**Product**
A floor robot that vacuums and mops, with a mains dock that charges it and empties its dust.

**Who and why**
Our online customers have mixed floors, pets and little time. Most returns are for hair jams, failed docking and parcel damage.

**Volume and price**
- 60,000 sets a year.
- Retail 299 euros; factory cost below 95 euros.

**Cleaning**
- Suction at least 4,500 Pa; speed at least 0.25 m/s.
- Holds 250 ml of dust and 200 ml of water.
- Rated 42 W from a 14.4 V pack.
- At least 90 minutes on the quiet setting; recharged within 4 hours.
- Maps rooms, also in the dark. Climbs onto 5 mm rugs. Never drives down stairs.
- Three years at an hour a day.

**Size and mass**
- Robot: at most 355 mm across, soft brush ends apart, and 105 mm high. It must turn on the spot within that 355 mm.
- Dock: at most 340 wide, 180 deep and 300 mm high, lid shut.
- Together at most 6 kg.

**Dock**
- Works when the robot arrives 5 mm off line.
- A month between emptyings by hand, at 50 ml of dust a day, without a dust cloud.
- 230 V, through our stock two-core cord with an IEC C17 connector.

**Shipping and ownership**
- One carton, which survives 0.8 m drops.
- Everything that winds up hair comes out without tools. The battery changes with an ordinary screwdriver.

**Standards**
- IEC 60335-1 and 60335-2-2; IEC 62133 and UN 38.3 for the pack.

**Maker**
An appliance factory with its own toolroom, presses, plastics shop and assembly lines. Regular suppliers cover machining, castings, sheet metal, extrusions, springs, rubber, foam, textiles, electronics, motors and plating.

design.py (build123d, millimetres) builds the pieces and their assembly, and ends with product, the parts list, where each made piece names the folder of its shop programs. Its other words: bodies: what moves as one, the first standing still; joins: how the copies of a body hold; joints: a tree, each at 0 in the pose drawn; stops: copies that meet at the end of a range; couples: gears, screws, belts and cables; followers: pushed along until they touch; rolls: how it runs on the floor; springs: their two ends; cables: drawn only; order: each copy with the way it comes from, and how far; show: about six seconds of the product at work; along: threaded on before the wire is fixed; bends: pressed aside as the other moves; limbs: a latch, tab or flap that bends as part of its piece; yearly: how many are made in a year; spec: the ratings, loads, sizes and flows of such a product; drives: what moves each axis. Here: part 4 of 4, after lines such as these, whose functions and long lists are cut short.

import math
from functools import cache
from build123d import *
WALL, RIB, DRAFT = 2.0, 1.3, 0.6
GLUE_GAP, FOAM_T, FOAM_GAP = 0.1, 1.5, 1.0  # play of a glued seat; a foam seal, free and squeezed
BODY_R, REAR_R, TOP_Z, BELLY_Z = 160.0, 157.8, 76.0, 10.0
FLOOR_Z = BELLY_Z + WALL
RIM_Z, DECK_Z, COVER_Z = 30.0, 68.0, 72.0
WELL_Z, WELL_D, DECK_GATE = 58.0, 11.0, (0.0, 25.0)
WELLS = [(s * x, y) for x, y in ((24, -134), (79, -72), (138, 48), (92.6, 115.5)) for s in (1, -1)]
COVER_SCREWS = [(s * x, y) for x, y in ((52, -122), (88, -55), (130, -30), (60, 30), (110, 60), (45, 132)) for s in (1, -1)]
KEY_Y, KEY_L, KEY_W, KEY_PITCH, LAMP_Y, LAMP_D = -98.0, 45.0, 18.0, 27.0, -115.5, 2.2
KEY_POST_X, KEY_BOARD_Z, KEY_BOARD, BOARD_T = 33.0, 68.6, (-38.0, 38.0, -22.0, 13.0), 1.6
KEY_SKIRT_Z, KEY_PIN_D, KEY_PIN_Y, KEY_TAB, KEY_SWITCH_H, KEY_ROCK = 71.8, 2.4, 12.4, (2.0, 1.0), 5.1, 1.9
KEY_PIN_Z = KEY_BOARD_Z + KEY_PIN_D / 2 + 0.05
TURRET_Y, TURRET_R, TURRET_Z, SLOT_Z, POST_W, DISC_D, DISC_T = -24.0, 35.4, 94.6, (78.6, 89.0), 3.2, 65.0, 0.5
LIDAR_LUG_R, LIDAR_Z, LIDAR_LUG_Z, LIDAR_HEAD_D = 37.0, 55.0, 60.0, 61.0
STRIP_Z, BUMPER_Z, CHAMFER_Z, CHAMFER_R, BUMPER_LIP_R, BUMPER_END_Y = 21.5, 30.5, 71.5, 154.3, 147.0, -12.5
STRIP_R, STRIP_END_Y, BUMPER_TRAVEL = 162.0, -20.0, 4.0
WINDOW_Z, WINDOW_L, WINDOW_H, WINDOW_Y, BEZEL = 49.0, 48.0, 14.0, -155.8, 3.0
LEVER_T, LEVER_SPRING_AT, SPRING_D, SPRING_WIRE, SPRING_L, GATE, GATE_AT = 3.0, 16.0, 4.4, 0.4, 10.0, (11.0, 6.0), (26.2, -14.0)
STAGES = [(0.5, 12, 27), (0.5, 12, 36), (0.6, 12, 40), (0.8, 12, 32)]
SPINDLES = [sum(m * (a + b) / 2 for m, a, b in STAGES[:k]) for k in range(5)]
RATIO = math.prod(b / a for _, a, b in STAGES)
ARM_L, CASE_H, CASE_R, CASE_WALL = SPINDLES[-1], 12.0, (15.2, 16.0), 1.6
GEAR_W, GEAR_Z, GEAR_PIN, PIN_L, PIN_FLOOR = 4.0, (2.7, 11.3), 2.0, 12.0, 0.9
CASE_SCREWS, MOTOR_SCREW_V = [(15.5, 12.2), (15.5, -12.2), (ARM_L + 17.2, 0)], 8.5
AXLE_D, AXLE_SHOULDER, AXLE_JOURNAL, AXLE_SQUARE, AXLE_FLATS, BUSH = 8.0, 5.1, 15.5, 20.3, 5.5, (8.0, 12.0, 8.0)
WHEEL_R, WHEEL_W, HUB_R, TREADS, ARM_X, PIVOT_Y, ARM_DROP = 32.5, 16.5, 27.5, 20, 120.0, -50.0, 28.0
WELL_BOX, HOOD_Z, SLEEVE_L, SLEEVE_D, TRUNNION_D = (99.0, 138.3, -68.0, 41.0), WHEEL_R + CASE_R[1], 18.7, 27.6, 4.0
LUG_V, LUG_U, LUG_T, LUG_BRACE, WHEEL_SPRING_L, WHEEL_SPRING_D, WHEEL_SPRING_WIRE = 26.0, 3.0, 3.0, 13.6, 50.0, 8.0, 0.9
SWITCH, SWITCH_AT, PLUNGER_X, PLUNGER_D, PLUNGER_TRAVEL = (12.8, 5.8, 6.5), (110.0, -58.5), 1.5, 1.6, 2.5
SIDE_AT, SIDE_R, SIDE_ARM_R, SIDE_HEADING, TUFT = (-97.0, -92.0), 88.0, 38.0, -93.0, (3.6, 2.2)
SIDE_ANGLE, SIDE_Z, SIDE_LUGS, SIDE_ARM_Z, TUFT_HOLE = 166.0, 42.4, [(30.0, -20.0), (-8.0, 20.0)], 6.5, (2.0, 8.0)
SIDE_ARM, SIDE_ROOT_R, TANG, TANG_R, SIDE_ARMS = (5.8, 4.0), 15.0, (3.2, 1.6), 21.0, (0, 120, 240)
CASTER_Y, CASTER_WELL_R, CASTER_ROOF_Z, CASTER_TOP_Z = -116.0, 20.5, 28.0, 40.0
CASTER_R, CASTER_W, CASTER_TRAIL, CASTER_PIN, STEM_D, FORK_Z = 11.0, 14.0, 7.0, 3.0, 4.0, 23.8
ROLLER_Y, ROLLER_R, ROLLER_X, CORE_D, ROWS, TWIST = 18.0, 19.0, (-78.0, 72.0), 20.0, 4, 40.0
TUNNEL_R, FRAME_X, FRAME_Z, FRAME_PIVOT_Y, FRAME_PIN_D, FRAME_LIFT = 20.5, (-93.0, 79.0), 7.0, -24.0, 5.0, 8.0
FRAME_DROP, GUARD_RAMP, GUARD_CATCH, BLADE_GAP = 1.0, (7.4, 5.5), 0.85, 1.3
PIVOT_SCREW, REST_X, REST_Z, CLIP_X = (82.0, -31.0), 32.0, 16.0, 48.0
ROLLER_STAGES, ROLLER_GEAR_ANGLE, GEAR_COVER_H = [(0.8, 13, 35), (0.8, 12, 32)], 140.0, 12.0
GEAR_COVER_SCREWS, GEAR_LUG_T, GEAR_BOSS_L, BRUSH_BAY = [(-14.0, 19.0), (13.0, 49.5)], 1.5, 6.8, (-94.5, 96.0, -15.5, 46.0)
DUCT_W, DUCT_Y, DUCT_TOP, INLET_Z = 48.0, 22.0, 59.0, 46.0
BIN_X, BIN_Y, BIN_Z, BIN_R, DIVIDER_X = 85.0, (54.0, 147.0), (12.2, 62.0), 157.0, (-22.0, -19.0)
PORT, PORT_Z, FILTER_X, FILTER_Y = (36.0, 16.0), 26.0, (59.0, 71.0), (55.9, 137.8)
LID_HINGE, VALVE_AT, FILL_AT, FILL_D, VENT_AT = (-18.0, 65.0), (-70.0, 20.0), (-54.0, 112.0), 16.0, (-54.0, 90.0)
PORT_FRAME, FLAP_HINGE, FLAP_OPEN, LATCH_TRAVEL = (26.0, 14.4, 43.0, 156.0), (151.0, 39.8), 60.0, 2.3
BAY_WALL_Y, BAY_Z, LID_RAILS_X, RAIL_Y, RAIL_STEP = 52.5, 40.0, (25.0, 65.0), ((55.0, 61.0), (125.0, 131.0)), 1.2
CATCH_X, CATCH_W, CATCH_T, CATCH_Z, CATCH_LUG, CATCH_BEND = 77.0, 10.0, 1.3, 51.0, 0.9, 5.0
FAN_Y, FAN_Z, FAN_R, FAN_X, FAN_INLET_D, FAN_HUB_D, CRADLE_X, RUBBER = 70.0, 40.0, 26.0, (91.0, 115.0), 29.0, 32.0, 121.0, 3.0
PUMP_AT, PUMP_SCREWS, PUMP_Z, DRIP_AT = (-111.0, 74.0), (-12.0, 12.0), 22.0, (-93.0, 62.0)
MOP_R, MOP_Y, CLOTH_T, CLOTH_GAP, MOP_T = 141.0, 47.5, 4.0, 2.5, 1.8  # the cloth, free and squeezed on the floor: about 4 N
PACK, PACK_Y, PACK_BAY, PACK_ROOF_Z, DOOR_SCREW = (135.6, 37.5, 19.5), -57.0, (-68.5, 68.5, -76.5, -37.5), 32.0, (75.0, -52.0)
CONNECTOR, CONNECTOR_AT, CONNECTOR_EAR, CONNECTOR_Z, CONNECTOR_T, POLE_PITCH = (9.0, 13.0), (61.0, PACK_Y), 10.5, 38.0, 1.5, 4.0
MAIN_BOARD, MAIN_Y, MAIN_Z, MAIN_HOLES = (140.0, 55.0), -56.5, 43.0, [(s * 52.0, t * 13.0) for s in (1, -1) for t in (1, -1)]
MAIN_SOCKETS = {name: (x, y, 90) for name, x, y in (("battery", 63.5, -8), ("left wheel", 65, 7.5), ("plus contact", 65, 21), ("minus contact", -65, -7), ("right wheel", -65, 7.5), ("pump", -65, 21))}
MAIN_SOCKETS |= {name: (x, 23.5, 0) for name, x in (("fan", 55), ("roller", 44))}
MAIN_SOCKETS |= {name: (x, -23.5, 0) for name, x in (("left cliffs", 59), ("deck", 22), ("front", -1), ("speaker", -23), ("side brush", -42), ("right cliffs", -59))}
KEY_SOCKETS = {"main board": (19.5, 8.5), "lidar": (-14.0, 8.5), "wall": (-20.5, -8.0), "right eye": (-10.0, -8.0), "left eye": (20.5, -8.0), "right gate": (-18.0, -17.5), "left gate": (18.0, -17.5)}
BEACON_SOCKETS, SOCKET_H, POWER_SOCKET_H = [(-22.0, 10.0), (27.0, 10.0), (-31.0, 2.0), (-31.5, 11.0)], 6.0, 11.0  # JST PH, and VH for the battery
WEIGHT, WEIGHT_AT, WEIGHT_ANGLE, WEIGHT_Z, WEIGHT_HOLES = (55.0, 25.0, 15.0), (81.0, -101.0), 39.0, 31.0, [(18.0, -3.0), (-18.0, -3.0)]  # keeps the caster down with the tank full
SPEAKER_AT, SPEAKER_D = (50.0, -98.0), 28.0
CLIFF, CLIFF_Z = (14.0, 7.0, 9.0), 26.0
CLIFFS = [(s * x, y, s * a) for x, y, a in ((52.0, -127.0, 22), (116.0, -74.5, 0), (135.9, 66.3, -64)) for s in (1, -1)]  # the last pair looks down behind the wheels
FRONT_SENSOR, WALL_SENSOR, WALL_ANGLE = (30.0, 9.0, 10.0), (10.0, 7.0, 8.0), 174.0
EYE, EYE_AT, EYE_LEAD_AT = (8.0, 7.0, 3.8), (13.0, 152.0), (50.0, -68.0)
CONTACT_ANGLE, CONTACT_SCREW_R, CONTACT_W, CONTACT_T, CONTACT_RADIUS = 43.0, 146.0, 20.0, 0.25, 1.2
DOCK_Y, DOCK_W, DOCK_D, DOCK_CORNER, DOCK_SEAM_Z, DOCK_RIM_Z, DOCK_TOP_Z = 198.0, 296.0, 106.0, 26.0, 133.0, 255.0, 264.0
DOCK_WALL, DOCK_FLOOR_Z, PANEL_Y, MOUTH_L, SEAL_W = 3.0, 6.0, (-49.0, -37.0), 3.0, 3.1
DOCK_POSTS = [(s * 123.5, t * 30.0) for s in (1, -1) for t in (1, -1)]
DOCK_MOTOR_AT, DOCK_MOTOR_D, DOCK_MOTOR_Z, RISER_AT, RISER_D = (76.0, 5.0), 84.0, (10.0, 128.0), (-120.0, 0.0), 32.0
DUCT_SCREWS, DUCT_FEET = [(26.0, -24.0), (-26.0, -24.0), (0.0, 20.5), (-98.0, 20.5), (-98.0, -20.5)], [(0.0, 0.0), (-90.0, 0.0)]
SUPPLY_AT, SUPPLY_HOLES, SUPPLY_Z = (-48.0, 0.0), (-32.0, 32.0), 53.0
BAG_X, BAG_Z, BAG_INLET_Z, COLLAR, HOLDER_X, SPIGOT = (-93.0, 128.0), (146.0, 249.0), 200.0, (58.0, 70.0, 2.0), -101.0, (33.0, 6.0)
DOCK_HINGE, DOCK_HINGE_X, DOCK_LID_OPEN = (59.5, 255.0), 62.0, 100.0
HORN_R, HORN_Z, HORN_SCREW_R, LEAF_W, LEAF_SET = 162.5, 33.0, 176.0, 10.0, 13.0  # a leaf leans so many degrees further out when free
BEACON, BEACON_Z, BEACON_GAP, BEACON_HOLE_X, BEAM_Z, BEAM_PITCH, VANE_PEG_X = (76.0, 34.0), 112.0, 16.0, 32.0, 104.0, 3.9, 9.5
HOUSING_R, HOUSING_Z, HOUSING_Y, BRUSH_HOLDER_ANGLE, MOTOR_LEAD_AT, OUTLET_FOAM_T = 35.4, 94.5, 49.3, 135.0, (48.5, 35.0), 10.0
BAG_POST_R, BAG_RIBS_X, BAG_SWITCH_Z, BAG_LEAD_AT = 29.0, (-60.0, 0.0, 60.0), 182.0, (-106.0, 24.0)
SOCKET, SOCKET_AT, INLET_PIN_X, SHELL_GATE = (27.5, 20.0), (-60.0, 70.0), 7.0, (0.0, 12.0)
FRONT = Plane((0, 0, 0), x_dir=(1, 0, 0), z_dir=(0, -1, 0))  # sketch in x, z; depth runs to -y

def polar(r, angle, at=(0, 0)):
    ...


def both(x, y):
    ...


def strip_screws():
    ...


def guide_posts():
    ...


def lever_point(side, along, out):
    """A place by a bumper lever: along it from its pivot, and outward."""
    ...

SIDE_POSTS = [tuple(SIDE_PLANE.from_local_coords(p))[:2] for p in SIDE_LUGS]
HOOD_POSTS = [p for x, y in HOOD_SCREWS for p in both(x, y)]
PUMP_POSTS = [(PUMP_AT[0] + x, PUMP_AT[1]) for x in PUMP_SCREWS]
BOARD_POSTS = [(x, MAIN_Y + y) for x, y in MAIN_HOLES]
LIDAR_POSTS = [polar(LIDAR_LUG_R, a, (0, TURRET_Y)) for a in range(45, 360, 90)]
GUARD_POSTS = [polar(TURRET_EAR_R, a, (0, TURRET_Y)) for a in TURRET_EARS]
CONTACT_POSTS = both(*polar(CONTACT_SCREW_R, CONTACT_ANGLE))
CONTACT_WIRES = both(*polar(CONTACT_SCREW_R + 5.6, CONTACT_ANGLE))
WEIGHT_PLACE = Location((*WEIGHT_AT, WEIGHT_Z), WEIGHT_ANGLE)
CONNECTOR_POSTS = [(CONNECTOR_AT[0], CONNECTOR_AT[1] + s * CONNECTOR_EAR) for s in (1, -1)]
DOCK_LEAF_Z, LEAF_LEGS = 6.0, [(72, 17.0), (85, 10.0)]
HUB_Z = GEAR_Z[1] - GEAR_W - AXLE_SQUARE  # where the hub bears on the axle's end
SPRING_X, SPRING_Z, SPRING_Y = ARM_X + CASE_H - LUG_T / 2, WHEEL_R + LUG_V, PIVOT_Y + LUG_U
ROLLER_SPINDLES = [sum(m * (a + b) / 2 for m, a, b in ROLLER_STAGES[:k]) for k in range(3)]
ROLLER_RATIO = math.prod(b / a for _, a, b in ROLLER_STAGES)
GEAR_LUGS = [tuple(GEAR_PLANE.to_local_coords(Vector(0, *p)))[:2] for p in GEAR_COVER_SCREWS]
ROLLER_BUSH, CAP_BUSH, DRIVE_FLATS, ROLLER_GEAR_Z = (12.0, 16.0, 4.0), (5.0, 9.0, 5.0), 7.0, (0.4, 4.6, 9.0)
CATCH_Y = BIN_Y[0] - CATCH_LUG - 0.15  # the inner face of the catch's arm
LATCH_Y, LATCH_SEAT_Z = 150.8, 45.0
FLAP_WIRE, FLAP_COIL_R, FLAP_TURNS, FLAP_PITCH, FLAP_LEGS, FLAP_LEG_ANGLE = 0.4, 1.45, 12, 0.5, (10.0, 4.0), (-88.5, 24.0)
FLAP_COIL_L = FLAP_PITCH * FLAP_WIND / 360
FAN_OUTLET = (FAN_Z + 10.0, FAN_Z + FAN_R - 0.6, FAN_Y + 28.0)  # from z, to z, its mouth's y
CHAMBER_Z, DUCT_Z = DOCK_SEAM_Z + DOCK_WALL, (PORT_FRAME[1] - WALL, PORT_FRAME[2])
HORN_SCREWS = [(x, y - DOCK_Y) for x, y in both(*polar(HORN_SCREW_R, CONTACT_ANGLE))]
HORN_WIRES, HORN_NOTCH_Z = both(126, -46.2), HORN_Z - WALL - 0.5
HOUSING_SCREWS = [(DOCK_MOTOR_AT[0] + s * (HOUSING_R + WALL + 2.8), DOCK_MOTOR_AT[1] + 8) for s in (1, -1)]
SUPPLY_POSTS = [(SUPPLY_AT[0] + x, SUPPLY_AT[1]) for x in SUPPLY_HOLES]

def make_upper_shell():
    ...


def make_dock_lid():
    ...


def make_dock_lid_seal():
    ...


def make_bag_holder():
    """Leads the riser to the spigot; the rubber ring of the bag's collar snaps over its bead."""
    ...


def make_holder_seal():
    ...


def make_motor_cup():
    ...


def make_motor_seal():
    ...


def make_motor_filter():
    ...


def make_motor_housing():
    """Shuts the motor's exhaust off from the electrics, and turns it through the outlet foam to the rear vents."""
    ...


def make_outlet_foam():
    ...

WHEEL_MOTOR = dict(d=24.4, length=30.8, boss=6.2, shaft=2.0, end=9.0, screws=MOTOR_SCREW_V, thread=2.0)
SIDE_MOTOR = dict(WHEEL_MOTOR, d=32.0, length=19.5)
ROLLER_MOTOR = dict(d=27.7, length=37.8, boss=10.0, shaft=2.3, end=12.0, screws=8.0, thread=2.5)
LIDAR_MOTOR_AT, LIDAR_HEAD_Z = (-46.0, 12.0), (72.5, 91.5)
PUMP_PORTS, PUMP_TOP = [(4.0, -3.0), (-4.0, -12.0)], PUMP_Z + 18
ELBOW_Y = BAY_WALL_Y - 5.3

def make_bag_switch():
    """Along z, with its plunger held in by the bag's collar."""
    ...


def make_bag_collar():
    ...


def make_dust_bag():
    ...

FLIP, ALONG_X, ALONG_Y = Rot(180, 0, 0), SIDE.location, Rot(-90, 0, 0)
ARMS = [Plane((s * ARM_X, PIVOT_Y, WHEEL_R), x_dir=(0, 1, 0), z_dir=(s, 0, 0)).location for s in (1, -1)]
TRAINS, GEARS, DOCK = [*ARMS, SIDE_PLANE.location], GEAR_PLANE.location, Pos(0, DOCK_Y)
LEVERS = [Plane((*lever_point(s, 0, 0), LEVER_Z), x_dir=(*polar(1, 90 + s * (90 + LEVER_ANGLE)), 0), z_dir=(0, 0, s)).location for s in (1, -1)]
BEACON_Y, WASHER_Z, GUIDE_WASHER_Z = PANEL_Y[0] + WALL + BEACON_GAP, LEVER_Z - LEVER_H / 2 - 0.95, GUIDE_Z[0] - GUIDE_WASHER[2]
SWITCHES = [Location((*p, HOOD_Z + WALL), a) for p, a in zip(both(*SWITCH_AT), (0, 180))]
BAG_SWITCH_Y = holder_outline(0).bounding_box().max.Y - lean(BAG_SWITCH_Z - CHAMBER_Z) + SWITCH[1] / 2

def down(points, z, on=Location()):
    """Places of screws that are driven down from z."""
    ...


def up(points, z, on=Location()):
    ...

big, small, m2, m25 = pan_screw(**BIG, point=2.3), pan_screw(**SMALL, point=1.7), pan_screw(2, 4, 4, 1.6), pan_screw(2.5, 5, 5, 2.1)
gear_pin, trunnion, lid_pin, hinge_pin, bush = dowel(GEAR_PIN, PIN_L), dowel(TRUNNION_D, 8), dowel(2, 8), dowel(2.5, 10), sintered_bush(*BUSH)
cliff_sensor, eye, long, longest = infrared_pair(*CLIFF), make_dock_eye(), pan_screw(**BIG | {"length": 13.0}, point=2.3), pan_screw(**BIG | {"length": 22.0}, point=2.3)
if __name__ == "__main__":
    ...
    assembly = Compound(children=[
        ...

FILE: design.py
        DOCK * Pos(*DOCK_MOTOR_AT, DOCK_FLOOR_Z) * make_motor_cup(),  # Motor cup-1
        DOCK * make_motor_housing(),  # Motor housing-1
        DOCK * Pos(DOCK_MOTOR_AT[0], HOUSING_Y + 2.2, (DOCK_FLOOR_Z + HOUSING_Z - WALL) / 2) * FRONT.location * make_outlet_foam(),  # Outlet foam-1
        DOCK * Pos(*DOCK_MOTOR_AT, DOCK_MOTOR_Z[1]) * make_motor_seal(),  # Motor seal-1
        DOCK * Pos(*DOCK_MOTOR_AT, CHAMBER_Z) * make_motor_filter(),  # Motor filter-1
        DOCK * make_upper_shell(),  # Upper shell-1
        DOCK * Pos(0, 0, CHAMBER_Z - FOAM_GAP) * make_holder_seal(),  # Holder seal-1
        DOCK * make_bag_holder(),  # Bag holder-1
        DOCK * Pos(HOLDER_X - 1.5, BAG_SWITCH_Y, BAG_SWITCH_Z) * Rot(DRAFT, 0, 0) * ALONG_X * Rot(0, 0, 90) * make_bag_switch(),  # Bag switch-1
        DOCK * make_bag_collar(),  # Bag collar-1
        DOCK * make_dust_bag(),  # Dust bag-1
        DOCK * make_dock_lid(),  # Dock lid-1
        DOCK * Pos(0, 0, DOCK_RIM_Z) * make_dock_lid_seal(),  # Dock lid seal-1
        *[DOCK * Pos(s * (DOCK_HINGE_X + 2.5) - 5, *DOCK_HINGE) * ALONG_X * hinge_pin for s in (1, -1)],  # Hinge pin
        *[place * big for place in up(WELLS, WELL_Z - WALL)],  # Deck screw
        *[place * big for place in down(HOOD_POSTS, WHEEL_R + 3)],  # Hood screw
        *[place * big for place in down(SIDE_POSTS, SIDE_Z) + down(PUMP_POSTS, PUMP_Z + WALL) + down(BOARD_POSTS, MAIN_Z + BOARD_T)],  # Unit screw
        *[place * big for place in up(both(*DOOR_SCREW), BELLY_Z + 2.5)],  # Door screw
        *[place * big for place in up([lever_point(s, 0, 0) for s in (1, -1)], WASHER_Z)],  # Lever screw
        *[place * big for place in up([(ARM_L, 0)], HUB_Z - WALL, ARMS[0]) + up([(ARM_L, 0)], HUB_Z - WALL, ARMS[1]) + down([(ARM_L, 0)], GEAR_Z[1] + AXLE_SQUARE + WALL, TRAINS[2])],  # Axle screw
        *[place * big for place in down(GEAR_LUGS, GEAR_LUG_T, GEARS)],  # Gear cover screw
        *[place * big for place in down(DUCT_FEET, DUCT_Z[0] + WALL, DOCK) + down(DUCT_SCREWS, DUCT_Z[1] + WALL, DOCK) + down(SUPPLY_POSTS, SUPPLY_Z + BOARD_T, DOCK)],  # Duct screw
        *[DOCK * Pos(x, y, CHAMBER_Z + WALL * (x < 0)) * long for x, y in DOCK_POSTS],  # Shell screw
        *[place * big for place in up(HOUSING_SCREWS, DOCK_FLOOR_Z - WALL, DOCK)],  # Housing screw
        *[place * longest for place in down(WEIGHT_HOLES, WEIGHT[2], WEIGHT_PLACE)],  # Weight screw
        *[place * small for place in up(guide_posts(), GUIDE_WASHER_Z)],  # Guide screw
        *[place * small for place in up(COVER_SCREWS, DECK_Z)],  # Cover screw
        *[place * small for place in up(both(KEY_POST_X, KEY_Y), KEY_BOARD_Z - BOARD_T)],  # Key screw
        *[place * small for place in down(GUARD_POSTS, DECK_Z + 2 * WALL)],  # Guard screw
        *[place * small for place in up(LIDAR_POSTS, LIDAR_LUG_Z)],  # Lidar screw
        *[place * small for place in up(strip_screws(), STRIP_Z)],  # Strip screw
        *[place * small for train in TRAINS for place in down(CASE_SCREWS, CASE_H + WALL, train)],  # Case screw
        *[place * small for place in down(both(*PIVOT_SCREW), ROLLER_R + WALL)],  # Pivot screw
        *[place * small for place in down(CONNECTOR_POSTS, CONNECTOR_Z + CONNECTOR_T)],  # Connector screw
        *[place * small for place in up(CONTACT_POSTS, BELLY_Z - CONTACT_T) + up(HORN_SCREWS, DOCK_LEAF_Z, DOCK)],  # Contact screw
        *[DOCK * Pos(x, BEACON_Y + BOARD_T, z) * ALONG_Y * small for x, z in both(BEACON_HOLE_X, BEAM_Z)],  # Beacon screw
        *[train * Pos(0, s * MOTOR_SCREW_V, WALL) * m2 for train in TRAINS for s in (1, -1)],  # Motor screw
        *[GEARS * Pos(0, s * ROLLER_MOTOR["screws"]) * m25 for s in (1, -1)],  # Roller motor screw
    ])


# ---------------------------------------------------------------- product

def one(*names, n=1):
    return [f"{name}-{n}" for name in names]


def many(name, last, first=1):
    return [f"{name}-{n}" for n in range(first, last + 1)]


def spot(place, *point):
    return [round(v, 3) for v in (place * Pos(*point)).position]


def way_of(place, sign=1):
    return [round(sign * v, 4) + 0.0 for v in place.z_axis.direction]


def put(copies, way=None, travel=60, **more):
    return {"put": [copies] if isinstance(copies, str) else copies} | ({"from": way, "travel": travel} if way else {}) | more


def group(name, *steps):
    return {"group": name, "steps": list(steps)}


def hinge(name, on, at, axis, **more):
    return {"name": name, "type": "hinge", "on": on, "moves": name, "at": list(at), "axis": axis} | more


def slide(name, on, at, axis, travel, **more):
    return hinge(name, on, at, axis, range=[0, travel], **more) | {"type": "slide"}


def bought(name, material, finish, grams, **more):
    return {"bought": name, "material": material, "finish": finish, "grams": grams} | more


def motor(name, can, grams, screws, thread, **_):
    tapped = [{"male": False, "d": thread, "pitch": {2.0: 0.4, 2.5: 0.45}[thread], "from": [0, v, 0], "to": [0, v, -4]} for v in (screws, -screws)]
    return {name: bought(can, "steel", "zinc steel", grams, threads=tapped), name + " shaft": bought(can, "steel", "steel", 0.6)}


UP, DOWN, LEFT, RIGHT, BACK, AHEAD = [0, 0, 1], [0, 0, -1], [1, 0, 0], [-1, 0, 0], [0, 1, 0], [0, -1, 0]
WHITE, BLACK, GREY, NATURAL, BLUE = "#f1f1f0 plastic", "#1c1c1d plastic", "#6d7075 plastic", "#e8e2cf plastic", "#2f9fbf plastic"

MADE = [
    ("ABS", "#e4e4e2 plastic", ["Top cover", "Key"]),
    ("ABS", WHITE, ["Deck", "Bumper", "Bezel", "Dock lid"]),
    ("PC-ABS", WHITE, ["Turret guard"]),
    ("ABS", BLACK, ["Bumper strip", "Brush frame", "Brush guard", "Mop plate", "Channel cover", "Side lid", "Beacon vanes"]),
    ("ABS", GREY, ["Left arm", "Right arm", "Left hood", "Right hood", "Wheel hub", "Gear plate", "Roller core", "End cap", "Flap", "Dock duct", "Bag holder"]),
    ("PC-ABS V0", WHITE, ["Dock base", "Lower shell", "Upper shell", "Duct cover"]),
    ("PC-ABS V0", BLACK, ["Chassis", "Battery door", "Motor housing"]),
    ("PC", BLACK, ["Window", "Dock panel"]),
    ("PC", BLUE, ["Light pipe", "Light bar"]),
    ("PC", "clear", ["Bin", "Tank cover", "Bin lid"]),
    ("PC", WHITE, ["Port frame"]),
    ("acetal (POM)", WHITE, ["Motor pinion", "Second gear", "Output gear", "Roller pinion", "Roller gear", "Bumper lever", "Bin latch", "Pivot cap"]),
    ("PA6", NATURAL, ["First gear", "Third gear", "Roller cluster"]),
    ("PA6", BLACK, ["Caster fork", "Caster roller", "Side brush", "Gear cover", "Arm lid", "Side case"]),
    ("TPE", "black rubber", ["Tyre"]),
    ("rubber NBR", "grey rubber", ["Roller sleeve"]),
    ("rubber EPDM", "black rubber", ["Side arm", "Scraper", "Fan seal", "Fan collar", "Motor cup", "Inlet bellows", "Flap seat"]),
    ("silicone", "grey rubber", ["Fill plug"]),
    ("foam", "dark grey foam", ["Exhaust foam", "Motor seal", "Motor filter", "Outlet foam", "Lid gasket", "Filter seal", "Filter pad", "Dock seal", "Duct seal", "Holder seal", "Dock lid seal"]),
    ("fabric", "#55595e fabric", ["Mop cloth"]),
    ("PVC", GREY, ["Riser"]),
    ("aluminium 5052-H32", "#ececee anodised aluminium", ["Turret disc"]),
    ("phosphor bronze", "nickel", ["Charging contact", "Dock contact"]),
    ("mild steel S235", "zinc steel", ["Counterweight"]),
    ("cold-heading steel C10C", "zinc steel", ["Caster stem"]),
    ("stainless steel 304", "stainless steel", ["Wheel spring", "Lever spring", "Latch spring", "Flap spring"]),
    ("FR4", "green", ["Main board", "Key board", "Beacon board"]),
]
STANDARD = {
    "TAPPING 2.9x9.5": ["Deck screw", "Hood screw", "Unit screw", "Door screw", "Lever screw", "Axle screw", "Gear cover screw", "Duct screw", "Housing screw"],
    "TAPPING 2.2x6.5": ["Cover screw", "Key screw", "Guard screw", "Lidar screw", "Strip screw", "Case screw", "Pivot screw", "Connector screw", "Contact screw", "Beacon screw", "Guide screw"],
    "ISO7045 M2x4": ["Motor screw"], "ISO7045 M2.5x5": ["Roller motor screw"],  # set with thread lock
    "DIN6799 3.2": ["Stem clip"], "FOOT 10x3": ["Dock foot"], "ISO2338 2x12": ["Gear pin"], "ISO2338 3x12": ["Cluster pin"], "ISO2338 3x18": ["Caster pin"],
    "TAPPING 2.9x13": ["Shell screw"], "TAPPING 2.9x22": ["Weight screw"],
}
LIDAR, BLOWER = "360 degree laser scanner module 5 V 2 W, with its motor and belt", "brushless motor 14.4 V 28 W, 38000 rpm, with impeller, scroll, inlet guard and driver, 5000 Pa"
DOCK_FAN, BAG = "vacuum motor 230 V 650 W, double insulated, with thermal cut-out", "dust bag 2 L with card collar and rubber ring"
DROP_SWITCH = "wheel drop detector switch, 30 V 0.1 A, 2.5 mm of travel"
PIECES = {name: {"folder": name.lower().replace(" ", "_"), "material": material, "finish": finish} for material, finish, names in MADE for name in names}
PIECES["Lever spring"]["folder"] = PIECES["Latch spring"]["folder"] = "return_spring"
PIECES["Dock contact"]["flexible"] = PIECES["Flap spring"]["flexible"] = True
PIECES |= {name: {"bought": size} for size, names in STANDARD.items() for name in names}
PIECES |= motor("Wheel motor", "brushed DC motor 370, 14.4 V 4 W, 6000 rpm, with knurled shaft and Hall encoder", 54, **WHEEL_MOTOR)
PIECES |= motor("Side motor", "brushed DC motor 500, 14.4 V 2 W, 9600 rpm, with knurled shaft", 44, **SIDE_MOTOR)
PIECES |= motor("Roller motor", "brushed DC motor 385, 14.4 V 10 W, 9500 rpm, with knurled shaft", 73, **ROLLER_MOTOR)
PIECES |= {name: bought("sintered bronze bush {:g} x {:g} x {:g}".format(*size), "sintered bronze SINT-A50, oil-soaked", "bronze", grams)
           for name, size, grams in (("Axle bush", BUSH, 3.3), ("Roller bush", ROLLER_BUSH, 2.3), ("Cap bush", CAP_BUSH, 1.4))}
PIECES |= {name: bought(f"knurled hinge pin {size}, stainless", "stainless steel 304", "stainless steel", grams)
           for name, size, grams in (("Trunnion", "4 x 8", 0.8), ("Lid pin", "2 x 8", 0.2), ("Flap pin", "2 x 50", 1.2), ("Hinge pin", "2.5 x 10", 0.4))}
PIECES |= {
    "Lever washer": bought("large or penny washer ISO7093 M3, 9 x 0.8, zinc steel", "mild steel", "zinc steel", 0.35),
    "Guide washer": bought("large washer DIN 9021 M2.5, 8 x 0.8, zinc steel", "mild steel", "zinc steel", 0.28),
    "Lidar base": bought(LIDAR, "ABS", BLACK, 115), "Lidar head": bought(LIDAR, "ABS", "#111112 plastic", 55),
    "Fan housing": bought(BLOWER, "PBT-GF30", BLACK, 135), "Fan impeller": bought(BLOWER, "PBT-GF30", NATURAL, 25),
    "Dock motor": bought(DOCK_FAN, "steel", "zinc steel", 690), "Dock rotor": bought(DOCK_FAN, "steel", "aluminium", 310),
    "Dust bag": bought(BAG, "nonwoven fabric", "white fabric", 18), "Bag collar": bought(BAG, "card", "#b79b72 card", 7),
    "Pump": bought("diaphragm water pump 5 V 1 W with check valves", "acetal (POM)", WHITE, 24),
    "Water elbow": bought("panel elbow for 3 mm hose", "ABS", WHITE, 0.6),
    "Tank valve": bought("duckbill valve grommet 7 mm", "silicone", "grey rubber", 0.3),
    "HEPA filter": bought("pleated HEPA filter 80 x 48 x 12 with mesh and fibre layers", "filter paper", "white paper", 16),
    "Battery pack": bought("lithium-ion pack 14.4 V 2600 mAh, four 18650 cells, with protection board and thermistor", "cells in a PVC sleeve", "#2b62b8 plastic", 200),
    "Pack connector": bought("spring-leaf battery connector, 3 poles, 30 V 5 A, 1.5 mm of travel", "PA6", BLACK, 1.2),
    "Speaker": bought("voice speaker, 28 round, 8 ohm 1 W", "steel", "zinc steel", 5.5),
    "Cliff sensor": bought("infrared cliff sensor 3.3 V", "PC", BLACK, 2),
    "Front sensor": bought("infrared obstacle sensor 3.3 V", "PC", BLACK, 4),
    "Rim sensor": bought("infrared wall sensor 3.3 V", "PC", BLACK, 1.2),
    "Dock eye": bought("infrared docking receiver 3.3 V, 38 kHz", "PC", BLACK, 0.4),
    "Bumper gate": bought("slotted photo-interrupter 3.3 V", "PC", BLACK, 0.8),
    "Lift switch": bought(DROP_SWITCH, "pbt", BLACK, 0.58), "Lift plunger": bought(DROP_SWITCH, "acetal (POM)", WHITE, 0.02),
    "Bag switch": bought("sealed detector switch, 30 V 0.1 A", "pbt", BLACK, 0.6),
    "Hook tape": bought("self-adhesive hook tape 80 x 10", "PA6", BLACK, 0.4),
    "Side tuft": bought("nylon bristle tuft 58 long", "nylon bristles", "#202021 plastic", 0.3, flexible=True),
    "Bristle row": bought("nylon bristle strip 7 high", "nylon bristles", BLACK, 2, flexible=True),
    "Mains module": bought("power supply 230 V to 24 V 1 A, double insulated, with 5 A fuse and fan relay", "FR4", "green", 70),
    "Mains inlet": bought("IEC appliance inlet C18, 250 V 10 A, snap-in, 3 mm panel", "PA6", BLACK, 10),
}

LOADED_RPM = {"wheel": 5100, "side": 9000, "roller": 7900, "fan": 38000}  # of the motors at work

# The three like gear trains: name, body that carries it, case, lid, motor, last body
TRAIN_PARTS = [("left", "left arm", "Left arm-1", "Arm lid-1", "Wheel motor{}-1", "left wheel"), ("right", "right arm", "Right arm-1", "Arm lid-2", "Wheel motor{}-2", "right wheel"),
               ("side", "chassis", "Side case-1", "Side lid-1", "Side motor{}-1", "side brush")]
bodies, joins, joints, couples, stops, springs, followers, drives, benches = {"chassis": one("Chassis")}, [], [], [], [], [], [], [], []
for n, (train, (side, carrier, case, lid, can, last)) in enumerate(zip(TRAINS, TRAIN_PARTS), 1):
    gears = one("Motor pinion", "First gear", "Second gear", "Third gear", "Output gear", n=n)
    names = [f"{side} motor", f"{side} first gear", f"{side} second gear", f"{side} third gear", last]
    pins, lid_screws, face_screws, unit = many("Gear pin", 3 * n, 3 * n - 2), many("Case screw", 3 * n, 3 * n - 2), many("Motor screw", 2 * n, 2 * n - 1), [can.format(""), can.format(" shaft")]
    out, back, axis, wheel = way_of(train), way_of(train, -1), LEFT if n < 3 else UP, n < 3
    bodies |= {name: [gear] for name, gear in zip(names, gears)}
    bodies[names[0]] += unit[1:]
    bodies[last] += one("Axle screw", n=n) + (one("Wheel hub", "Tyre", n=n) if wheel else ["Side brush-1", *many("Side arm", 3), *many("Side tuft", 3)])
    joins += [[pin, case, "press"] for pin in pins] + [[gears[0], unit[1], "press"], [f"Axle bush-{n}", case if wheel else lid, "press"]]
    steps = [put(case), put(pins, out), put(unit, back), put(face_screws, out), *[put(gears[k], out) for k in (0, 1, 3, 2, 4)], put(lid, out), put(lid_screws, out), put(f"Axle bush-{n}", back if wheel else out)]
    if wheel:
        s, hood = out[0], f"{side.title()} hood-1"
        bodies[carrier] = [case, lid, unit[0], *pins, *lid_screws, *face_screws, *one("Axle bush", "Trunnion", n=n)]
        joins += [[f"Trunnion-{n}", lid, "press"], [f"Tyre-{n}", f"Wheel hub-{n}", "overmould"], [f"Lift switch-{n}", hood, "snap"]]
        bodies[f"{side} plunger"] = [f"Lift plunger-{n}"]
        joints += [hinge(carrier, "chassis", spot(train, 0, 0, 0), RIGHT, range=[0, ARM_DROP], lifted=True), slide(f"{side} plunger", "chassis", spot(SWITCHES[n - 1], PLUNGER_X, 0, 0), UP, PLUNGER_TRAVEL)]
        followers += [{"joint": f"{side} plunger", "between": [f"Lift plunger-{n}", case], "toward": -1}]
        stops += [{"joint": carrier, "at": at, "between": [case, hood]} for at in (0, ARM_DROP)]
        springs += [{"copy": f"Wheel spring-{n}", "from": [carrier, [s * SPRING_X, SPRING_Y, SPRING_Z]], "to": ["chassis", [s * SPRING_X, SPRING_Y + WHEEL_SPRING_L, SPRING_Z]]}]
        benches += [group(last, put(f"Wheel hub-{n}"), put(f"Tyre-{n}", out))]
        steps += [put(f"Trunnion-{n}", out), put("@" + last, back), put(f"Axle screw-{n}", back)]
    joints += [hinge(name, carrier, spot(train, u, 0, CASE_H / 2), axis) for name, u in zip(names, SPINDLES)]
    couples += [{"follows": names[k], "drive": names[k + 1], "ratio": -STAGES[k][2] / STAGES[k][1], "between": gears[k:k + 2]} for k in (3, 2, 1, 0)]
    drives += [{"joint": last, "by": unit} | (dict(rated=0.22, peak=0.4, speed=round(6 * LOADED_RPM["wheel"] / RATIO)) if wheel else dict(rated=0.04, peak=0.1, speed=round(6 * LOADED_RPM["side"] / RATIO)))]
    benches += [group(f"{side} drive", *steps)]

# A knock from the side also swings the bumper about one of its outer posts, and works one lever only; the joint is the straight push
joints += [slide("bumper", "chassis", (0, -BODY_R, WINDOW_Z), BACK, BUMPER_TRAVEL)]
for n, (side, lever) in enumerate(zip(("left lever", "right lever"), LEVERS), 1):
    bodies[side] = [f"Bumper lever-{n}"]
    joints += [hinge(side, "chassis", spot(lever, 0, 0, 0), way_of(lever, -1), range=[0, 9])]
    followers += [{"joint": side, "between": [f"Bumper lever-{n}", "Bumper-1"], "toward": -1}]
    springs += [{"copy": f"Lever spring-{n}", "from": ["chassis", spot(lever, LEVER_SPRING_AT, -LEVER_T / 2 - SPRING_L, 0)], "to": [side, spot(lever, LEVER_SPRING_AT, -LEVER_T / 2, 0)]}]

ROLLER_GEARS, ROLLER_BODIES = one("Roller pinion", "Roller cluster", "Roller gear"), ["roller motor", "roller cluster", "roller"]
BIN_OUT, DOCK_AWAY = 115.0, 400.0
bodies |= {
    "bumper": [*one("Bumper", "Bumper strip", "Bezel", "Window"), *many("Strip screw", 6)],
    "key": one("Key"), "lidar": one("Lidar head"), "fan": one("Fan impeller"),
    "caster": one("Caster fork", "Caster stem", "Stem clip", "Caster pin"), "caster roller": one("Caster roller"),
    "brush frame": [*one("Brush frame", "Gear plate", "Gear cover", "Roller motor", "Cluster pin", "Roller bush", "End cap", "Cap bush", "Brush guard", "Scraper"), *many("Gear cover screw", 2), *many("Roller motor screw", 2)],
    "roller motor": one("Roller motor shaft", "Roller pinion"), "roller cluster": one("Roller cluster"),
    "roller": [*one("Roller gear", "Roller core", "Roller sleeve"), *many("Bristle row", ROWS)],
    "bin": [*one("Bin", "Tank cover", "Lid gasket", "Fill plug", "Tank valve", "Filter seal", "HEPA filter", "Port frame", "Flap pin", "Flap seat", "Flap spring", "Latch spring"), *many("Lid pin", 2)],
    "bin lid": one("Bin lid", "Filter pad"), "latch": one("Bin latch"), "flap": one("Flap"), "mop cloth": one("Mop cloth"),
    "dock": [*one("Dock base", "Lower shell", "Light bar", "Dock panel", "Dock seal", "Duct seal", "Holder seal", "Beacon board", "Dock duct", "Duct cover", "Riser", "Mains module", "Mains inlet", "Dock motor", "Motor cup", "Motor seal",
                  "Motor filter", "Upper shell", "Bag holder", "Bag collar", "Dust bag", "Dock lid seal", "Beacon vanes", "Motor housing", "Outlet foam", "Bag switch"),
             *many("Dock foot", 4), *many("Dock contact", 2), *many("Hinge pin", 2), *many("Duct screw", 9), *many("Shell screw", 4), *many("Contact screw", 4, 3), *many("Beacon screw", 2), *many("Housing screw", 2)],
    "dock lid": one("Dock lid"), "dock fan": one("Dock rotor"),
}
joins += [[f"{a}-1", f"{b}-1", how] for how, pairs in {
    "press": [("Caster stem", "Caster fork"), ("Roller pinion", "Roller motor shaft"), ("Cluster pin", "Gear plate"), ("Cluster pin", "Gear cover"), ("Roller bush", "Gear plate"),
              ("Cap bush", "End cap"), ("Roller sleeve", "Roller core"), ("Fill plug", "Tank cover"), ("Tank valve", "Bin"), ("Flap pin", "Port frame"), ("Fan seal", "Fan housing"), ("Fan collar", "Fan housing"),
              ("Motor cup", "Dock motor"), ("Motor filter", "Upper shell"), ("Beacon vanes", "Beacon board")],
    "glue": [("Light pipe", "Top cover"), ("Turret disc", "Turret guard"), ("Window", "Bezel"), ("Speaker", "Chassis"), ("Front sensor", "Chassis"), ("Water elbow", "Chassis"), ("Scraper", "Brush guard"), ("Lid gasket", "Bin"), ("Flap seat", "Bin"),
             ("Exhaust foam", "Fan housing"), ("Inlet bellows", "Chassis"), ("Filter pad", "Bin lid"), ("Riser", "Duct cover"), ("Motor seal", "Dock motor"), ("Dock lid seal", "Upper shell"),
             ("Light bar", "Lower shell"), ("Dock seal", "Dock panel"), ("Duct seal", "Dock panel"), ("Holder seal", "Upper shell"), ("Filter seal", "Bin"), ("Rim sensor", "Deck"), ("Bag switch", "Bag holder"), ("Outlet foam", "Motor housing")],
    "weld": [("Bezel", "Bumper"), ("Tank cover", "Bin"), ("Port frame", "Bin"), ("Channel cover", "Mop plate")],
    "snap": [("Brush guard", "Brush frame"), ("Mop plate", "Chassis"), ("Mains inlet", "Lower shell"), ("Caster pin", "Caster fork"), ("Bag collar", "Bag holder")],
}.items() for a, b in pairs]
joins += [[copy, f"{on}-1", how] for name, count, on, how in (
    ("Cliff sensor", 6, "Chassis", "glue"), ("Dock eye", 2, "Deck", "glue"), ("Bumper gate", 2, "Deck", "glue"), ("Side arm", 3, "Side brush", "glue"), ("Bristle row", ROWS, "Roller sleeve", "glue"),
    ("Lid pin", 2, "Tank cover", "press"), ("Hinge pin", 2, "Upper shell", "press"), ("Dock foot", 4, "Dock base", "glue"), ("Hook tape", 4, "Mop plate", "glue")) for copy in many(name, count)]
joins += [[*one("Side tuft", "Side arm", n=n), "glue"] for n in (1, 2, 3)]
limbs = [{"name": "lid catch", "of": "Bin lid-1", "box": [[CATCH_X - CATCH_W, BAY_WALL_Y - 3, BAY_Z], [CATCH_X + CATCH_W, BIN_Y[0], BIN_Z[1] + 0.5]],
          "at": [CATCH_X, CATCH_Y - CATCH_T / 2, BIN_Z[1] + 0.5], "axis": RIGHT, "range": [0, CATCH_BEND]}]
joints += [
    hinge("key", "chassis", (0, KEY_Y, KEY_PIN_Z), BACK, range=[-KEY_ROCK, KEY_ROCK], holds_by="hand"),  # until a switch has gone its 0.25 down; their domes bring it back
    hinge("lidar", "chassis", (0, TURRET_Y, LIDAR_HEAD_Z[0]), UP),
    hinge("fan", "chassis", (FAN_X[1], FAN_Y, FAN_Z), LEFT),
    hinge("caster", "chassis", (0, CASTER_Y, CASTER_ROOF_Z), UP),
    hinge("caster roller", "caster", (0, CASTER_Y + CASTER_TRAIL, CASTER_R), LEFT),
    hinge("brush frame", "chassis", (0, FRAME_PIVOT_Y, ROLLER_R), LEFT, range=[-FRAME_DROP, FRAME_LIFT], lifted=True),  # at 0 the roller lies on the floor
    *[hinge(name, "brush frame", spot(GEARS, u, 0, 0), LEFT) for name, u in zip(ROLLER_BODIES, ROLLER_SPINDLES)],
    slide("bin", "chassis", (0, BIN_Y[1], BAY_Z), BACK, BIN_OUT, comes_out=True, after={"dock": DOCK_AWAY, "latch": LATCH_TRAVEL}),
    slide("latch", "bin", (0, LATCH_Y, BIN_Z[1]), DOWN, LATCH_TRAVEL),
    hinge("bin lid", "bin", (LID_HINGE[0], sum(BIN_Y) / 2, LID_HINGE[1]), AHEAD, range=[0, 170], after={"dock": DOCK_AWAY, "latch": LATCH_TRAVEL, "bin": BIN_OUT, "lid catch": CATCH_BEND}, holds_by=one("Bin lid", "Bin")),
    slide("mop cloth", "chassis", (0, DRIP_AT[1], CLOTH_GAP), DOWN, 30, comes_out=True, lifted=True, holds_by=one("Hook tape", "Mop cloth")),  # pulls off its hook tapes with the robot turned over
    hinge("flap", "bin", (0, *FLAP_HINGE), LEFT, range=[0, FLAP_OPEN], holds_by="load"),
    slide("dock", "chassis", (0, DOCK_Y, 0), BACK, DOCK_AWAY, loose=True),
    hinge("dock lid", "dock", spot(DOCK, 0, *DOCK_HINGE), RIGHT, range=[0, DOCK_LID_OPEN], holds_by="hand"),
    hinge("dock fan", "dock", spot(DOCK, *DOCK_MOTOR_AT, 100), UP),
]
couples += [{"follows": ROLLER_BODIES[k], "drive": ROLLER_BODIES[k + 1], "ratio": -ROLLER_STAGES[k][2] / ROLLER_STAGES[k][1], "between": ROLLER_GEARS[k:k + 2]} for k in (1, 0)]
stops += [{"joint": joint, "at": at, "between": one(a, b)} for joint, at, a, b in (
    ("bumper", 0, "Bumper strip", "Chassis"), ("bumper", BUMPER_TRAVEL, "Bumper strip", "Chassis"), ("brush frame", -FRAME_DROP, "Brush frame", "Chassis"), ("brush frame", FRAME_LIFT, "Brush frame", "Deck"),
    ("latch", 0, "Bin latch", "Port frame"), ("latch", LATCH_TRAVEL, "Bin latch", "Port frame"), ("dock lid", DOCK_LID_OPEN, "Dock lid", "Upper shell"))]
FLAP_TIPS = [[-way * FLAP_COIL_L / 2, *polar(leg, angle, polar(FLAP_COIL_R, angle + 90 * way, FLAP_HINGE))] for way, leg, angle in zip((-1, 1), FLAP_LEGS, FLAP_LEG_ANGLE)]
springs += [{"copy": "Latch spring-1", "from": ["bin", [0, LATCH_Y, LATCH_SEAT_Z]], "to": ["latch", [0, LATCH_Y, LATCH_SEAT_Z + SPRING_L]]},
            {"copy": "Flap spring-1", "from": ["flap", FLAP_TIPS[0]], "to": ["bin", FLAP_TIPS[1]]}]
drives += [
    {"joint": "roller", "by": one("Roller motor", "Roller motor shaft"), "rated": 0.05, "peak": 0.11, "speed": round(6 * LOADED_RPM["roller"] / ROLLER_RATIO)},
    {"joint": "lidar", "by": one("Lidar base", "Lidar head"), "rated": 0.003, "peak": 0.01, "speed": 1800},
    {"joint": "fan", "by": one("Fan housing", "Fan impeller"), "rated": 0.005, "peak": 0.01, "speed": 6 * LOADED_RPM["fan"]},
    {"joint": "dock fan", "by": one("Dock motor", "Dock rotor"), "rated": 0.12, "peak": 0.3, "speed": 180000},
]

benches += [
    group("roller drive", put("Gear plate-1"), put("Roller bush-1", LEFT), put("Cluster pin-1", LEFT), put(one("Roller motor", "Roller motor shaft"), RIGHT), put(many("Roller motor screw", 2), LEFT),
          put("Roller pinion-1", LEFT), put("Roller gear-1", LEFT), put("Roller cluster-1", LEFT), put("Gear cover-1", LEFT)),
    group("brush module", put("Brush frame-1"), put("@roller drive", LEFT), put(many("Gear cover screw", 2), LEFT), put("Inlet bellows-1", BACK)),
    group("cap", put("End cap-1"), put("Cap bush-1", LEFT)),
    group("roller brush", put("Roller core-1"), put("Roller sleeve-1", RIGHT, 170),
          *[put(f"Bristle row-{k + 1}", [0, *polar(1, 360 * (k + 0.5) / ROWS + TWIST / 2)], 30) for k in range(ROWS)], put("@cap", RIGHT)),
    group("guard", put("Brush guard-1"), put("Scraper-1", DOWN)),
    group("sweeper", put("Side brush-1"), *[put(f"{name}-{n}", [*polar(1, SIDE_HEADING + a), 0], 20) for name in ("Side arm", "Side tuft") for n, a in enumerate(SIDE_ARMS, 1)]),
    group("front roller", put("Caster roller-1"), put("Caster pin-1", LEFT)),
    group("front wheel", put("Caster fork-1"), put("Caster stem-1", DOWN), put("@front roller", DOWN)),
    group("blower", put(one("Fan housing", "Fan impeller")), put("Fan seal-1", RIGHT), put("Fan collar-1", LEFT), put("Exhaust foam-1", BACK)),
    group("port", put("Port frame-1"), put("Bin latch-1", AHEAD), put("Latch spring-1", AHEAD), put("Flap-1", AHEAD), put("Flap spring-1", BACK), put("Flap pin-1", LEFT)),
    group("lid", put("Bin lid-1"), put("Filter pad-1", DOWN)),
    group("drawer", put("Bin-1"), put("Tank valve-1", BACK, 20), put("Tank cover-1", UP), put("Fill plug-1", UP), put("Flap seat-1", BACK), put("Filter seal-1", UP), put("HEPA filter-1", UP), put("Lid gasket-1", UP), put("@lid", LEFT, 110),
          put("Lid pin-1", AHEAD), put("Lid pin-2", BACK), put("@port", BACK)),
    group("cover", put("Top cover-1"), put("Light pipe-1", DOWN), put("Key-1", DOWN), put("Key board-1", DOWN), put(many("Key screw", 2), DOWN)),
    group("top", put("Deck-1"), put(many("Bumper gate", 2), UP), put(many("Bumper lever", 2), DOWN), put(many("Lever washer", 2), DOWN), put(many("Lever screw", 2), DOWN), put(many("Lever spring", 2), DOWN),
          put("Rim sensor-1", DOWN), put(many("Dock eye", 2), UP), put(one("Lidar base", "Lidar head"), DOWN), put(many("Lidar screw", 4), DOWN), put("Turret guard-1", UP), put(many("Guard screw", 3), UP), put("Turret disc-1", UP),
          put("@cover", UP), put(many("Cover screw", 12), DOWN)),
    group("front", put("Bumper-1"), put("Bezel-1", AHEAD), put("Window-1", BACK)),
    group("mop", put("Mop plate-1"), put("Channel cover-1", UP), put(many("Hook tape", 4), DOWN), put("Mop cloth-1", DOWN)),
    group("beacon", put("Beacon board-1"), put("Beacon vanes-1", AHEAD)),
    group("holder", put("Bag holder-1"), put("Bag switch-1", BACK)),
    group("panel", put("Dock panel-1"), put("Dock seal-1", AHEAD), put("Duct seal-1", BACK), put("@beacon", BACK), put(many("Beacon screw", 2), BACK)),
    group("skirt", put("Lower shell-1"), put("Light bar-1", BACK, 20), put("Mains inlet-1", BACK)),
    group("station", put("Dock base-1"), put(many("Dock foot", 4), DOWN), put(many("Dock contact", 2), DOWN), put(many("Contact screw", 4, 3), DOWN), put("Dock duct-1", UP, 140), put(many("Duct screw", 2), UP),
          put("Duct cover-1", UP, 140), put(many("Duct screw", 7, 3), UP), put("Riser-1", UP, 140), put("Mains module-1", UP, 140), put(many("Duct screw", 9, 8), UP), put("Motor cup-1", UP, 140),
          put("Motor housing-1", UP, 140), put(many("Housing screw", 2), DOWN), put("Outlet foam-1", BACK), put("@panel", UP, 140), put(one("Dock motor", "Dock rotor"), UP, 140), put("Motor seal-1", UP), put("@skirt", UP, 140), put("Upper shell-1", UP), put("Holder seal-1", UP, 130), put("@holder", UP, 130), put(many("Shell screw", 4), UP, 130),
          put("Motor filter-1", UP, 130), put(one("Dust bag", "Bag collar"), path=[[SPIGOT[1] + 0.5, 0, 0], [0, 0, 130]]), put("Dock lid seal-1", UP), put("Dock lid-1", UP), put("Hinge pin-1", LEFT, 20), put("Hinge pin-2", RIGHT, 20)),
]
order = benches + [
    put("Chassis-1"), put(many("Cliff sensor", 6) + one("Speaker", "Front sensor", "Water elbow"), UP, 80), put("@front wheel", DOWN), put("Stem clip-1", RIGHT, 10),
    put("@brush module", UP, 80), put(many("Pivot cap", 2), path=[[0, 0, 3], [0, -14, 0], [0, 0, 60]]), put(many("Pivot screw", 2), UP),
    put("@left drive", UP, 80), put("@right drive", UP, 80), put(one("Left hood", "Right hood"), UP), put(many("Hood screw", 6), UP), *[put(one("Lift switch", "Lift plunger", n=n), UP) for n in (1, 2)], put(many("Wheel spring", 2), UP),
    put("@side drive", UP, 80), put("Pump-1", UP), put("Pack connector-1", UP), put(many("Connector screw", 2), UP), put("Main board-1", UP), put(many("Unit screw", 8), UP),
    put("Counterweight-1", UP), put(many("Weight screw", 2), UP),
    put(many("Charging contact", 2), DOWN), put(many("Contact screw", 2), DOWN), put("@blower", UP, 80), put("@drawer", BACK, BIN_OUT), put("@top", UP, 80), put(many("Deck screw", 8), DOWN, 70),
    put("@front", AHEAD), put("Bumper strip-1", DOWN), put(many("Strip screw", 6), DOWN), put(many("Guide washer", 3), DOWN), put(many("Guide screw", 3), DOWN),
    put("Battery pack-1", DOWN), put("Battery door-1", DOWN), put(many("Door screw", 2), DOWN),
    put("@roller brush", path=[[-5.2, 0, 0], [0, 0, -50]]), put("@guard", DOWN), put("@sweeper", DOWN), put("Axle screw-3", DOWN), put("@mop", DOWN), put("@station", BACK, 100),
]


def lead(d, colour, *corners, on="chassis", start=None, aside=0):
    """A cable along straight runs, bent at each corner to a little over three diameters; aside sets it beside that way."""
    points = [Vector(c) + (DOCK.position if on == "dock" else Vector()) for c in corners]
    runs = [(b - a).normalized() for a, b in zip(points, points[1:])]
    side = (runs[0].cross(runs[1]) if runs[1:] else Plane(points[0], z_dir=runs[0]).x_dir).normalized() * aside
    way = [(points[0] + side, runs[0])]
    for k, (before, after) in enumerate(zip(runs, runs[1:]), 1):
        room, bend = min((points[k] - points[j]).length / (1.05 if j in (0, len(runs)) else 2.05) for j in (k - 1, k + 1)), before.get_angle(after)
        reach = min((3.3 * d + abs(aside)) * math.tan(math.radians(bend) / 2), room)
        way += [(points[k] - before * reach + side, before)]
        side = side.rotate(Axis((0, 0, 0), before.cross(after)), bend)
        way += [(points[k] + after * reach + side, after)]
    way += [(points[-1] + side, runs[-1])]
    return {"d": d, "finish": colour + " rubber", "through": [[start if start and not k else on, [round(v, 2) for v in p], [round(v, 3) for v in run]] for k, (p, run) in enumerate(way)]}


def twin(d, *corners, colours=("red", "black"), **where):
    """The feed and the return side by side."""
    return [lead(d, colour, *corners, aside=s * (d / 2 + 0.02), **where) for s, colour in zip((1, -1), colours)]


def plugged(name, z, pin=0):
    """The last run of a lead: at height z to its socket on the main board, and down into it, pin away from its middle."""
    x, y = polar(pin, MAIN_SOCKETS[name][2], MAIN_SOCKETS[name])
    return (x, MAIN_Y + y, z), (x, MAIN_Y + y, MAIN_Z + BOARD_T + (POWER_SOCKET_H if name == "battery" else SOCKET_H))


def under_keys(name, z, pin=-1):
    """The last run of a lead of the deck: at height z to its socket under the key board, and up into it, pin away from its middle."""
    x, y = KEY_SOCKETS[name]
    return (x + pin, KEY_Y + y, z), (x + pin, KEY_Y + y, KEY_BOARD_Z - BOARD_T - SOCKET_H)


def rising(x, y, low, high):
    return (x, y, low), (x, y, high)


def from_beacon(k, y, pin=0):
    x, z = BEACON_SOCKETS[k]
    return (x + pin, BEACON_Y + BOARD_T + SOCKET_H, BEACON_Z + z), (x + pin, y, BEACON_Z + z)


# Rails: the pack gives 14.4 V, 4 A, through its connector, a 5 A fuse and a main switch that the power key or the dock turns on and the processor holds; the main board
#   steps it down to 5 V, 1.5 A and 3.3 V, 0.7 A. The dock takes 230 V, 3 A and makes 24 V, 1 A, from which the board's charger gives the pack 0.9 A up to 16.8 V by itself.
# 14.4 V: wheel motors (limited to 0.5 A), roller (1.5 A) and side brush (0.22 A) on a DRV8870 each, by their own leads; the wheels' Hall sensors and the brushes' shunts
#   tell the processor of a jam. Fan (2 A) on its own driver, by the fan lead with speed input and tachometer.
# 5 V: lidar (0.4 A, with an enable line) on a serial port of the navigation module, pump on a low-side switch, speaker on its amplifier.
# 3.3 V, on the processor's inputs: lift switches by the wheel sockets; cliff sensors and front sensor by their own leads.
# All that is fixed to the deck (keys, lidar, bumper gates, wall sensor, docking eyes) plugs into the key board; one harness, 160 long, goes from there to the main board
#   and lies in a loop in the nose, so that it is plugged with the deck held up. Each charging contact has a three-way plug of its own, a size that no other lead
#   of the main board has: plus in way 1, minus in way 3, so that the two are open circuit if swapped.
# There is no stop button: the keys, the lift switches and the pack's protection cut the drives.
# Dock: inlet to the fused mains module, whose relay runs the vacuum motor; 24 V to the beacon board, and from there to the contacts. The robot asks for an emptying
#   by pulsing its charging current; the board answers only while the bag switch is pressed.
PUMP_IN, PUMP_OUT = [(PUMP_AT[0] + x, PUMP_AT[1] + y) for x, y in PUMP_PORTS]
CLIFF_TOP, LEAF_TAIL, EYE_Z = CLIFF_Z + CLIFF[2], polar(HORN_SCREW_R + 2.9, CONTACT_ANGLE, (0, -DOCK_Y)), DECK_Z + WALL + EYE[2] / 2
ROLLER_TABS = [spot(GEARS, s * ROLLER_MOTOR["d"] / 3, 0, -WALL - ROLLER_MOTOR["length"] - 3) for s in (-1, 1)]
cables = [
    *[lead(1.7, colour, (CONNECTOR_AT[0] + CONNECTOR[0] / 2, PACK_Y + s * POLE_PITCH, 37), *rising(79, PACK_Y + s * POLE_PITCH, 37, 63), *plugged("battery", 63, s * 3.96)) for s, colour in ((-1, "red"), (1, "black"))],
    lead(1.3, "red", ROLLER_TABS[0], (33.8, *ROLLER_TABS[0][1:]), (34.5, -27, 52), (35, -33, 59), *plugged("roller", 59, -1), start="brush frame"),
    lead(1.3, "black", ROLLER_TABS[1], (32, *ROLLER_TABS[1][1:]), (31.5, -25, 49), (34, -33, 61), *plugged("roller", 61, 1), start="brush frame"),
    *[lead(1.2, colour, spot(TRAINS[2], s * SIDE_MOTOR["d"] / 3, 1.3, -SIDE_MOTOR["length"] - 1.8), *plugged("side brush", 63.7, -s)) for s, colour in ((1, "red"), (-1, "black"))],
    *twin(1.4, (FAN_X[1] + 11, FAN_Y, FAN_Z), *rising(133, FAN_Y, FAN_Z, 64), (126, 44.5, 64), (96, 44.5, 64), (92, -33, 64), *plugged("fan", 64)),
    *twin(1.1, (LIDAR_MOTOR_AT[0] - 13, TURRET_Y + LIDAR_MOTOR_AT[1], 60), (-67, -12, 60), (-66, -44, 60), (-28, -76, 60), (-24, -82, 54.5), *under_keys("lidar", 54.5, -3)),
    *twin(1.0, *rising(PUMP_AT[0], PUMP_AT[1] + 20, PUMP_Z + 11.75, 61), (-95, 43, 61), (-90, -22, 61), *plugged("pump", 61)),
    *twin(1.3, *under_keys("main board", 52, 0)[::-1], (10, -122, 47), (42, -122, 48), (67, -101, 49), (60, -88, 52), (34, -84, 58), *plugged("deck", 58)),
    *twin(0.9, (0, FRONT_SENSOR[1] - 150, WINDOW_Z), (0, -104, WINDOW_Z), (0, -92, 57), *plugged("front", 57)),
    *twin(0.9, *rising(*SPEAKER_AT, FLOOR_Z + 6, 41), (-14, -88, 41), (-15, -87, 57.5), *plugged("speaker", 57.5)),
    lead(1.4, "red", *rising(*CONTACT_WIRES[0], BELLY_Z, 16), (117.4, 93, 16), *rising(117.4, 44.6, 16, 61), (94, 42, 61), (88, -25, 61), *plugged("plus contact", 61, -2)),
    lead(1.4, "black", *rising(*CONTACT_WIRES[1], BELLY_Z, 64), (-93, 43, 64), (-80, -55, 64), *plugged("minus contact", 64, 2)),
    *twin(0.8, *rising(*polar(REAR_R - 5.5, WALL_ANGLE), RIM_Z + WALL_SENSOR[2], 57), (-128, 37, 57), (-96, 38, 57), (-84, -30, 59), (-58, -72, 59), (-27, -87, 58.5), (-23, -97, 55), *under_keys("wall", 55), colours=("black", "red")),
    # Water hoses: tank to pump, pump to the drip nozzle over the mop
    lead(3.4, "white", (VALVE_AT[0] - 9, ELBOW_Y, VALVE_AT[1]), *rising(-94, ELBOW_Y - 0.5, VALVE_AT[1], 52.5), *rising(*PUMP_IN, 52.5, PUMP_TOP)),
    lead(3.4, "white", *rising(*PUMP_OUT, PUMP_TOP, 57), *rising(*DRIP_AT, 57, 19)),

    # Dock
    *[lead(2.0, colour, (SOCKET_AT[0] + x, 29.7, SOCKET_AT[1] - 2), *rising(SOCKET_AT[0] + x, 22, SOCKET_AT[1] - 2, 85), *rising(SUPPLY_AT[0] - 18 + x / 2, -12, 85, SUPPLY_Z + 9.5), on="dock") for x, colour in ((-INLET_PIN_X, "brown"), (INLET_PIN_X, "blue"))],
    *twin(2.0, *rising(*MOTOR_LEAD_AT, 30, DOCK_FLOOR_Z + 2.4), *rising(16, MOTOR_LEAD_AT[1], DOCK_FLOOR_Z + 2.4, 83), *rising(SUPPLY_AT[0] + 20, -6, 83, SUPPLY_Z + 17), colours=("brown", "blue"), on="dock"),
    *twin(1.4, *from_beacon(0, -15, -1), (-16, -15, 105), *rising(SUPPLY_AT[0] + 33, -14, 85, SUPPLY_Z + BOARD_T), on="dock"),
    lead(1.4, "red", *from_beacon(1, -17), (38, -20, 116), (44, -31, 110), (52, -42.5, 104), *rising(*HORN_WIRES[0], 104, 15), *rising(*LEAF_TAIL, 15, DOCK_LEAF_Z + CONTACT_T), on="dock"),
    lead(1.4, "black", *from_beacon(2, -17), (-43, -20, 111), (-47, -31, 108), (-56, -42.5, 104), *rising(*HORN_WIRES[1], 104, 15), *rising(-LEAF_TAIL[0], LEAF_TAIL[1], 15, DOCK_LEAF_Z + CONTACT_T), on="dock"),
    *twin(0.9, *from_beacon(3, -17), (BEACON_SOCKETS[3][0], -7, 126), *rising(*BAG_LEAD_AT, 126, BAG_SWITCH_Z - SWITCH[0] / 2), colours=("black", "red"), on="dock"),  # potted in its hole
]
for s, side in ((1, "left"), (-1, "right")):
    cables += [
        *twin(1.3, (s * (ARM_X - WHEEL_MOTOR["length"] - 7), PIVOT_Y, WHEEL_R), (s * 75.8, PIVOT_Y, WHEEL_R), (s * 77.5, PIVOT_Y + 4, 57), *plugged(side + " wheel", 57), start=side + " arm"),
        *twin(0.9, *rising(s * SWITCH_AT[0], SWITCH_AT[1], HOOD_Z + WALL + SWITCH[2] + 3.5, 64.5), *plugged(side + " wheel", 64.5)),
        *twin(0.9, *rising(s * CLIFFS[0][0], CLIFFS[0][1], CLIFF_TOP, 56), (s * 66, -112, 56), *plugged(side + " cliffs", 56)),
        *twin(0.9, *rising(s * CLIFFS[2][0], CLIFFS[2][1], CLIFF_TOP, 55), (s * 98, -83, 55), *plugged(side + " cliffs", 55)),
        *twin(0.9, *rising(s * CLIFFS[4][0], CLIFFS[4][1], CLIFF_TOP, 64.5), (s * 130, 44, 64.5), (s * 120, -66, 64.5), (s * 98, -83, 60), *plugged(side + " cliffs", 60)),  # passes over the wheel's spring
        *twin(0.8, *[(*lever_point(s, GATE_AT[0] + 4.1, GATE_AT[1] - GATE[1] / 2 - out), 66) for out in (0, 6)], (s * 42, -108, 66), (s * 31, -120, 66), (s * 26, -118, 55), *under_keys(side + " gate", 55), colours=("black", "red")),
        *twin(0.8, (s * EYE_AT[0], EYE_AT[1] - EYE[1] / 2, EYE_Z), (s * EYE_AT[0], 30, EYE_Z), (s * EYE_LEAD_AT[0], 8, EYE_Z), *rising(s * EYE_LEAD_AT[0], EYE_LEAD_AT[1], EYE_Z, 62), (s * 42, -76, 61),
              (s * 25, -97, 56), *under_keys(side + " eye", 56), colours=("black", "red")),
    ]

product = {
    "name": "Lidar robot vacuum and mop with self-emptying dock",
    "yearly": 60000,
    "pieces": PIECES, "bodies": bodies, "joins": joins, "joints": joints, "stops": stops, "couples": couples, "followers": followers, "limbs": limbs, "springs": springs, "drives": drives,
    "rolls": {"along": AHEAD, "wheels": [["left wheel", "Tyre-1"], ["right wheel", "Tyre-2"], ["caster roller", "Caster roller-1"]]},
    "bends": [one("Inlet bellows", "Brush frame")],
    "cables": cables,
    "order": order,
    "show": [
        {"move": {"dock fan": 1440, "flap": FLAP_OPEN}, "seconds": 0.8},
        {"move": {"flap": 0}, "seconds": 0.3},
        {"move": {"roll": 300, "dock": 300, "lidar": 1080, "side brush": 720, "roller": 1440, "fan": 1440}, "seconds": 3, "steady": True},
        {"move": {"bumper": BUMPER_TRAVEL, "dock lid": DOCK_LID_OPEN, "lidar": 1440, "side brush": 1080}, "seconds": 1},
        {"move": {"bumper": 0, "dock lid": 0, "roll": 0, "dock": 0, "lidar": 2160}, "seconds": 2},
    ],
    "spec": {"grams": 5150, "volts": 14.4, "watts": 42, "flows": [
        {"of": "air", "in": [0, ROLLER_Y + 12, INLET_Z], "out": [20, 100, BAY_Z], "bore": 12},
        {"of": "air", "in": [BIN_X - 6, FAN_Y, FAN_Z], "out": [sum(FAN_X) / 2, FAN_OUTLET[2] - 3, sum(FAN_OUTLET[:2]) / 2], "bore": 6},
        {"of": "air", "in": [0, BIN_Y[1] - 10, PORT_Z], "out": [0, DOCK_Y, BAG_INLET_Z], "open": {"flap": FLAP_OPEN}, "bore": 10},
    ]},
}
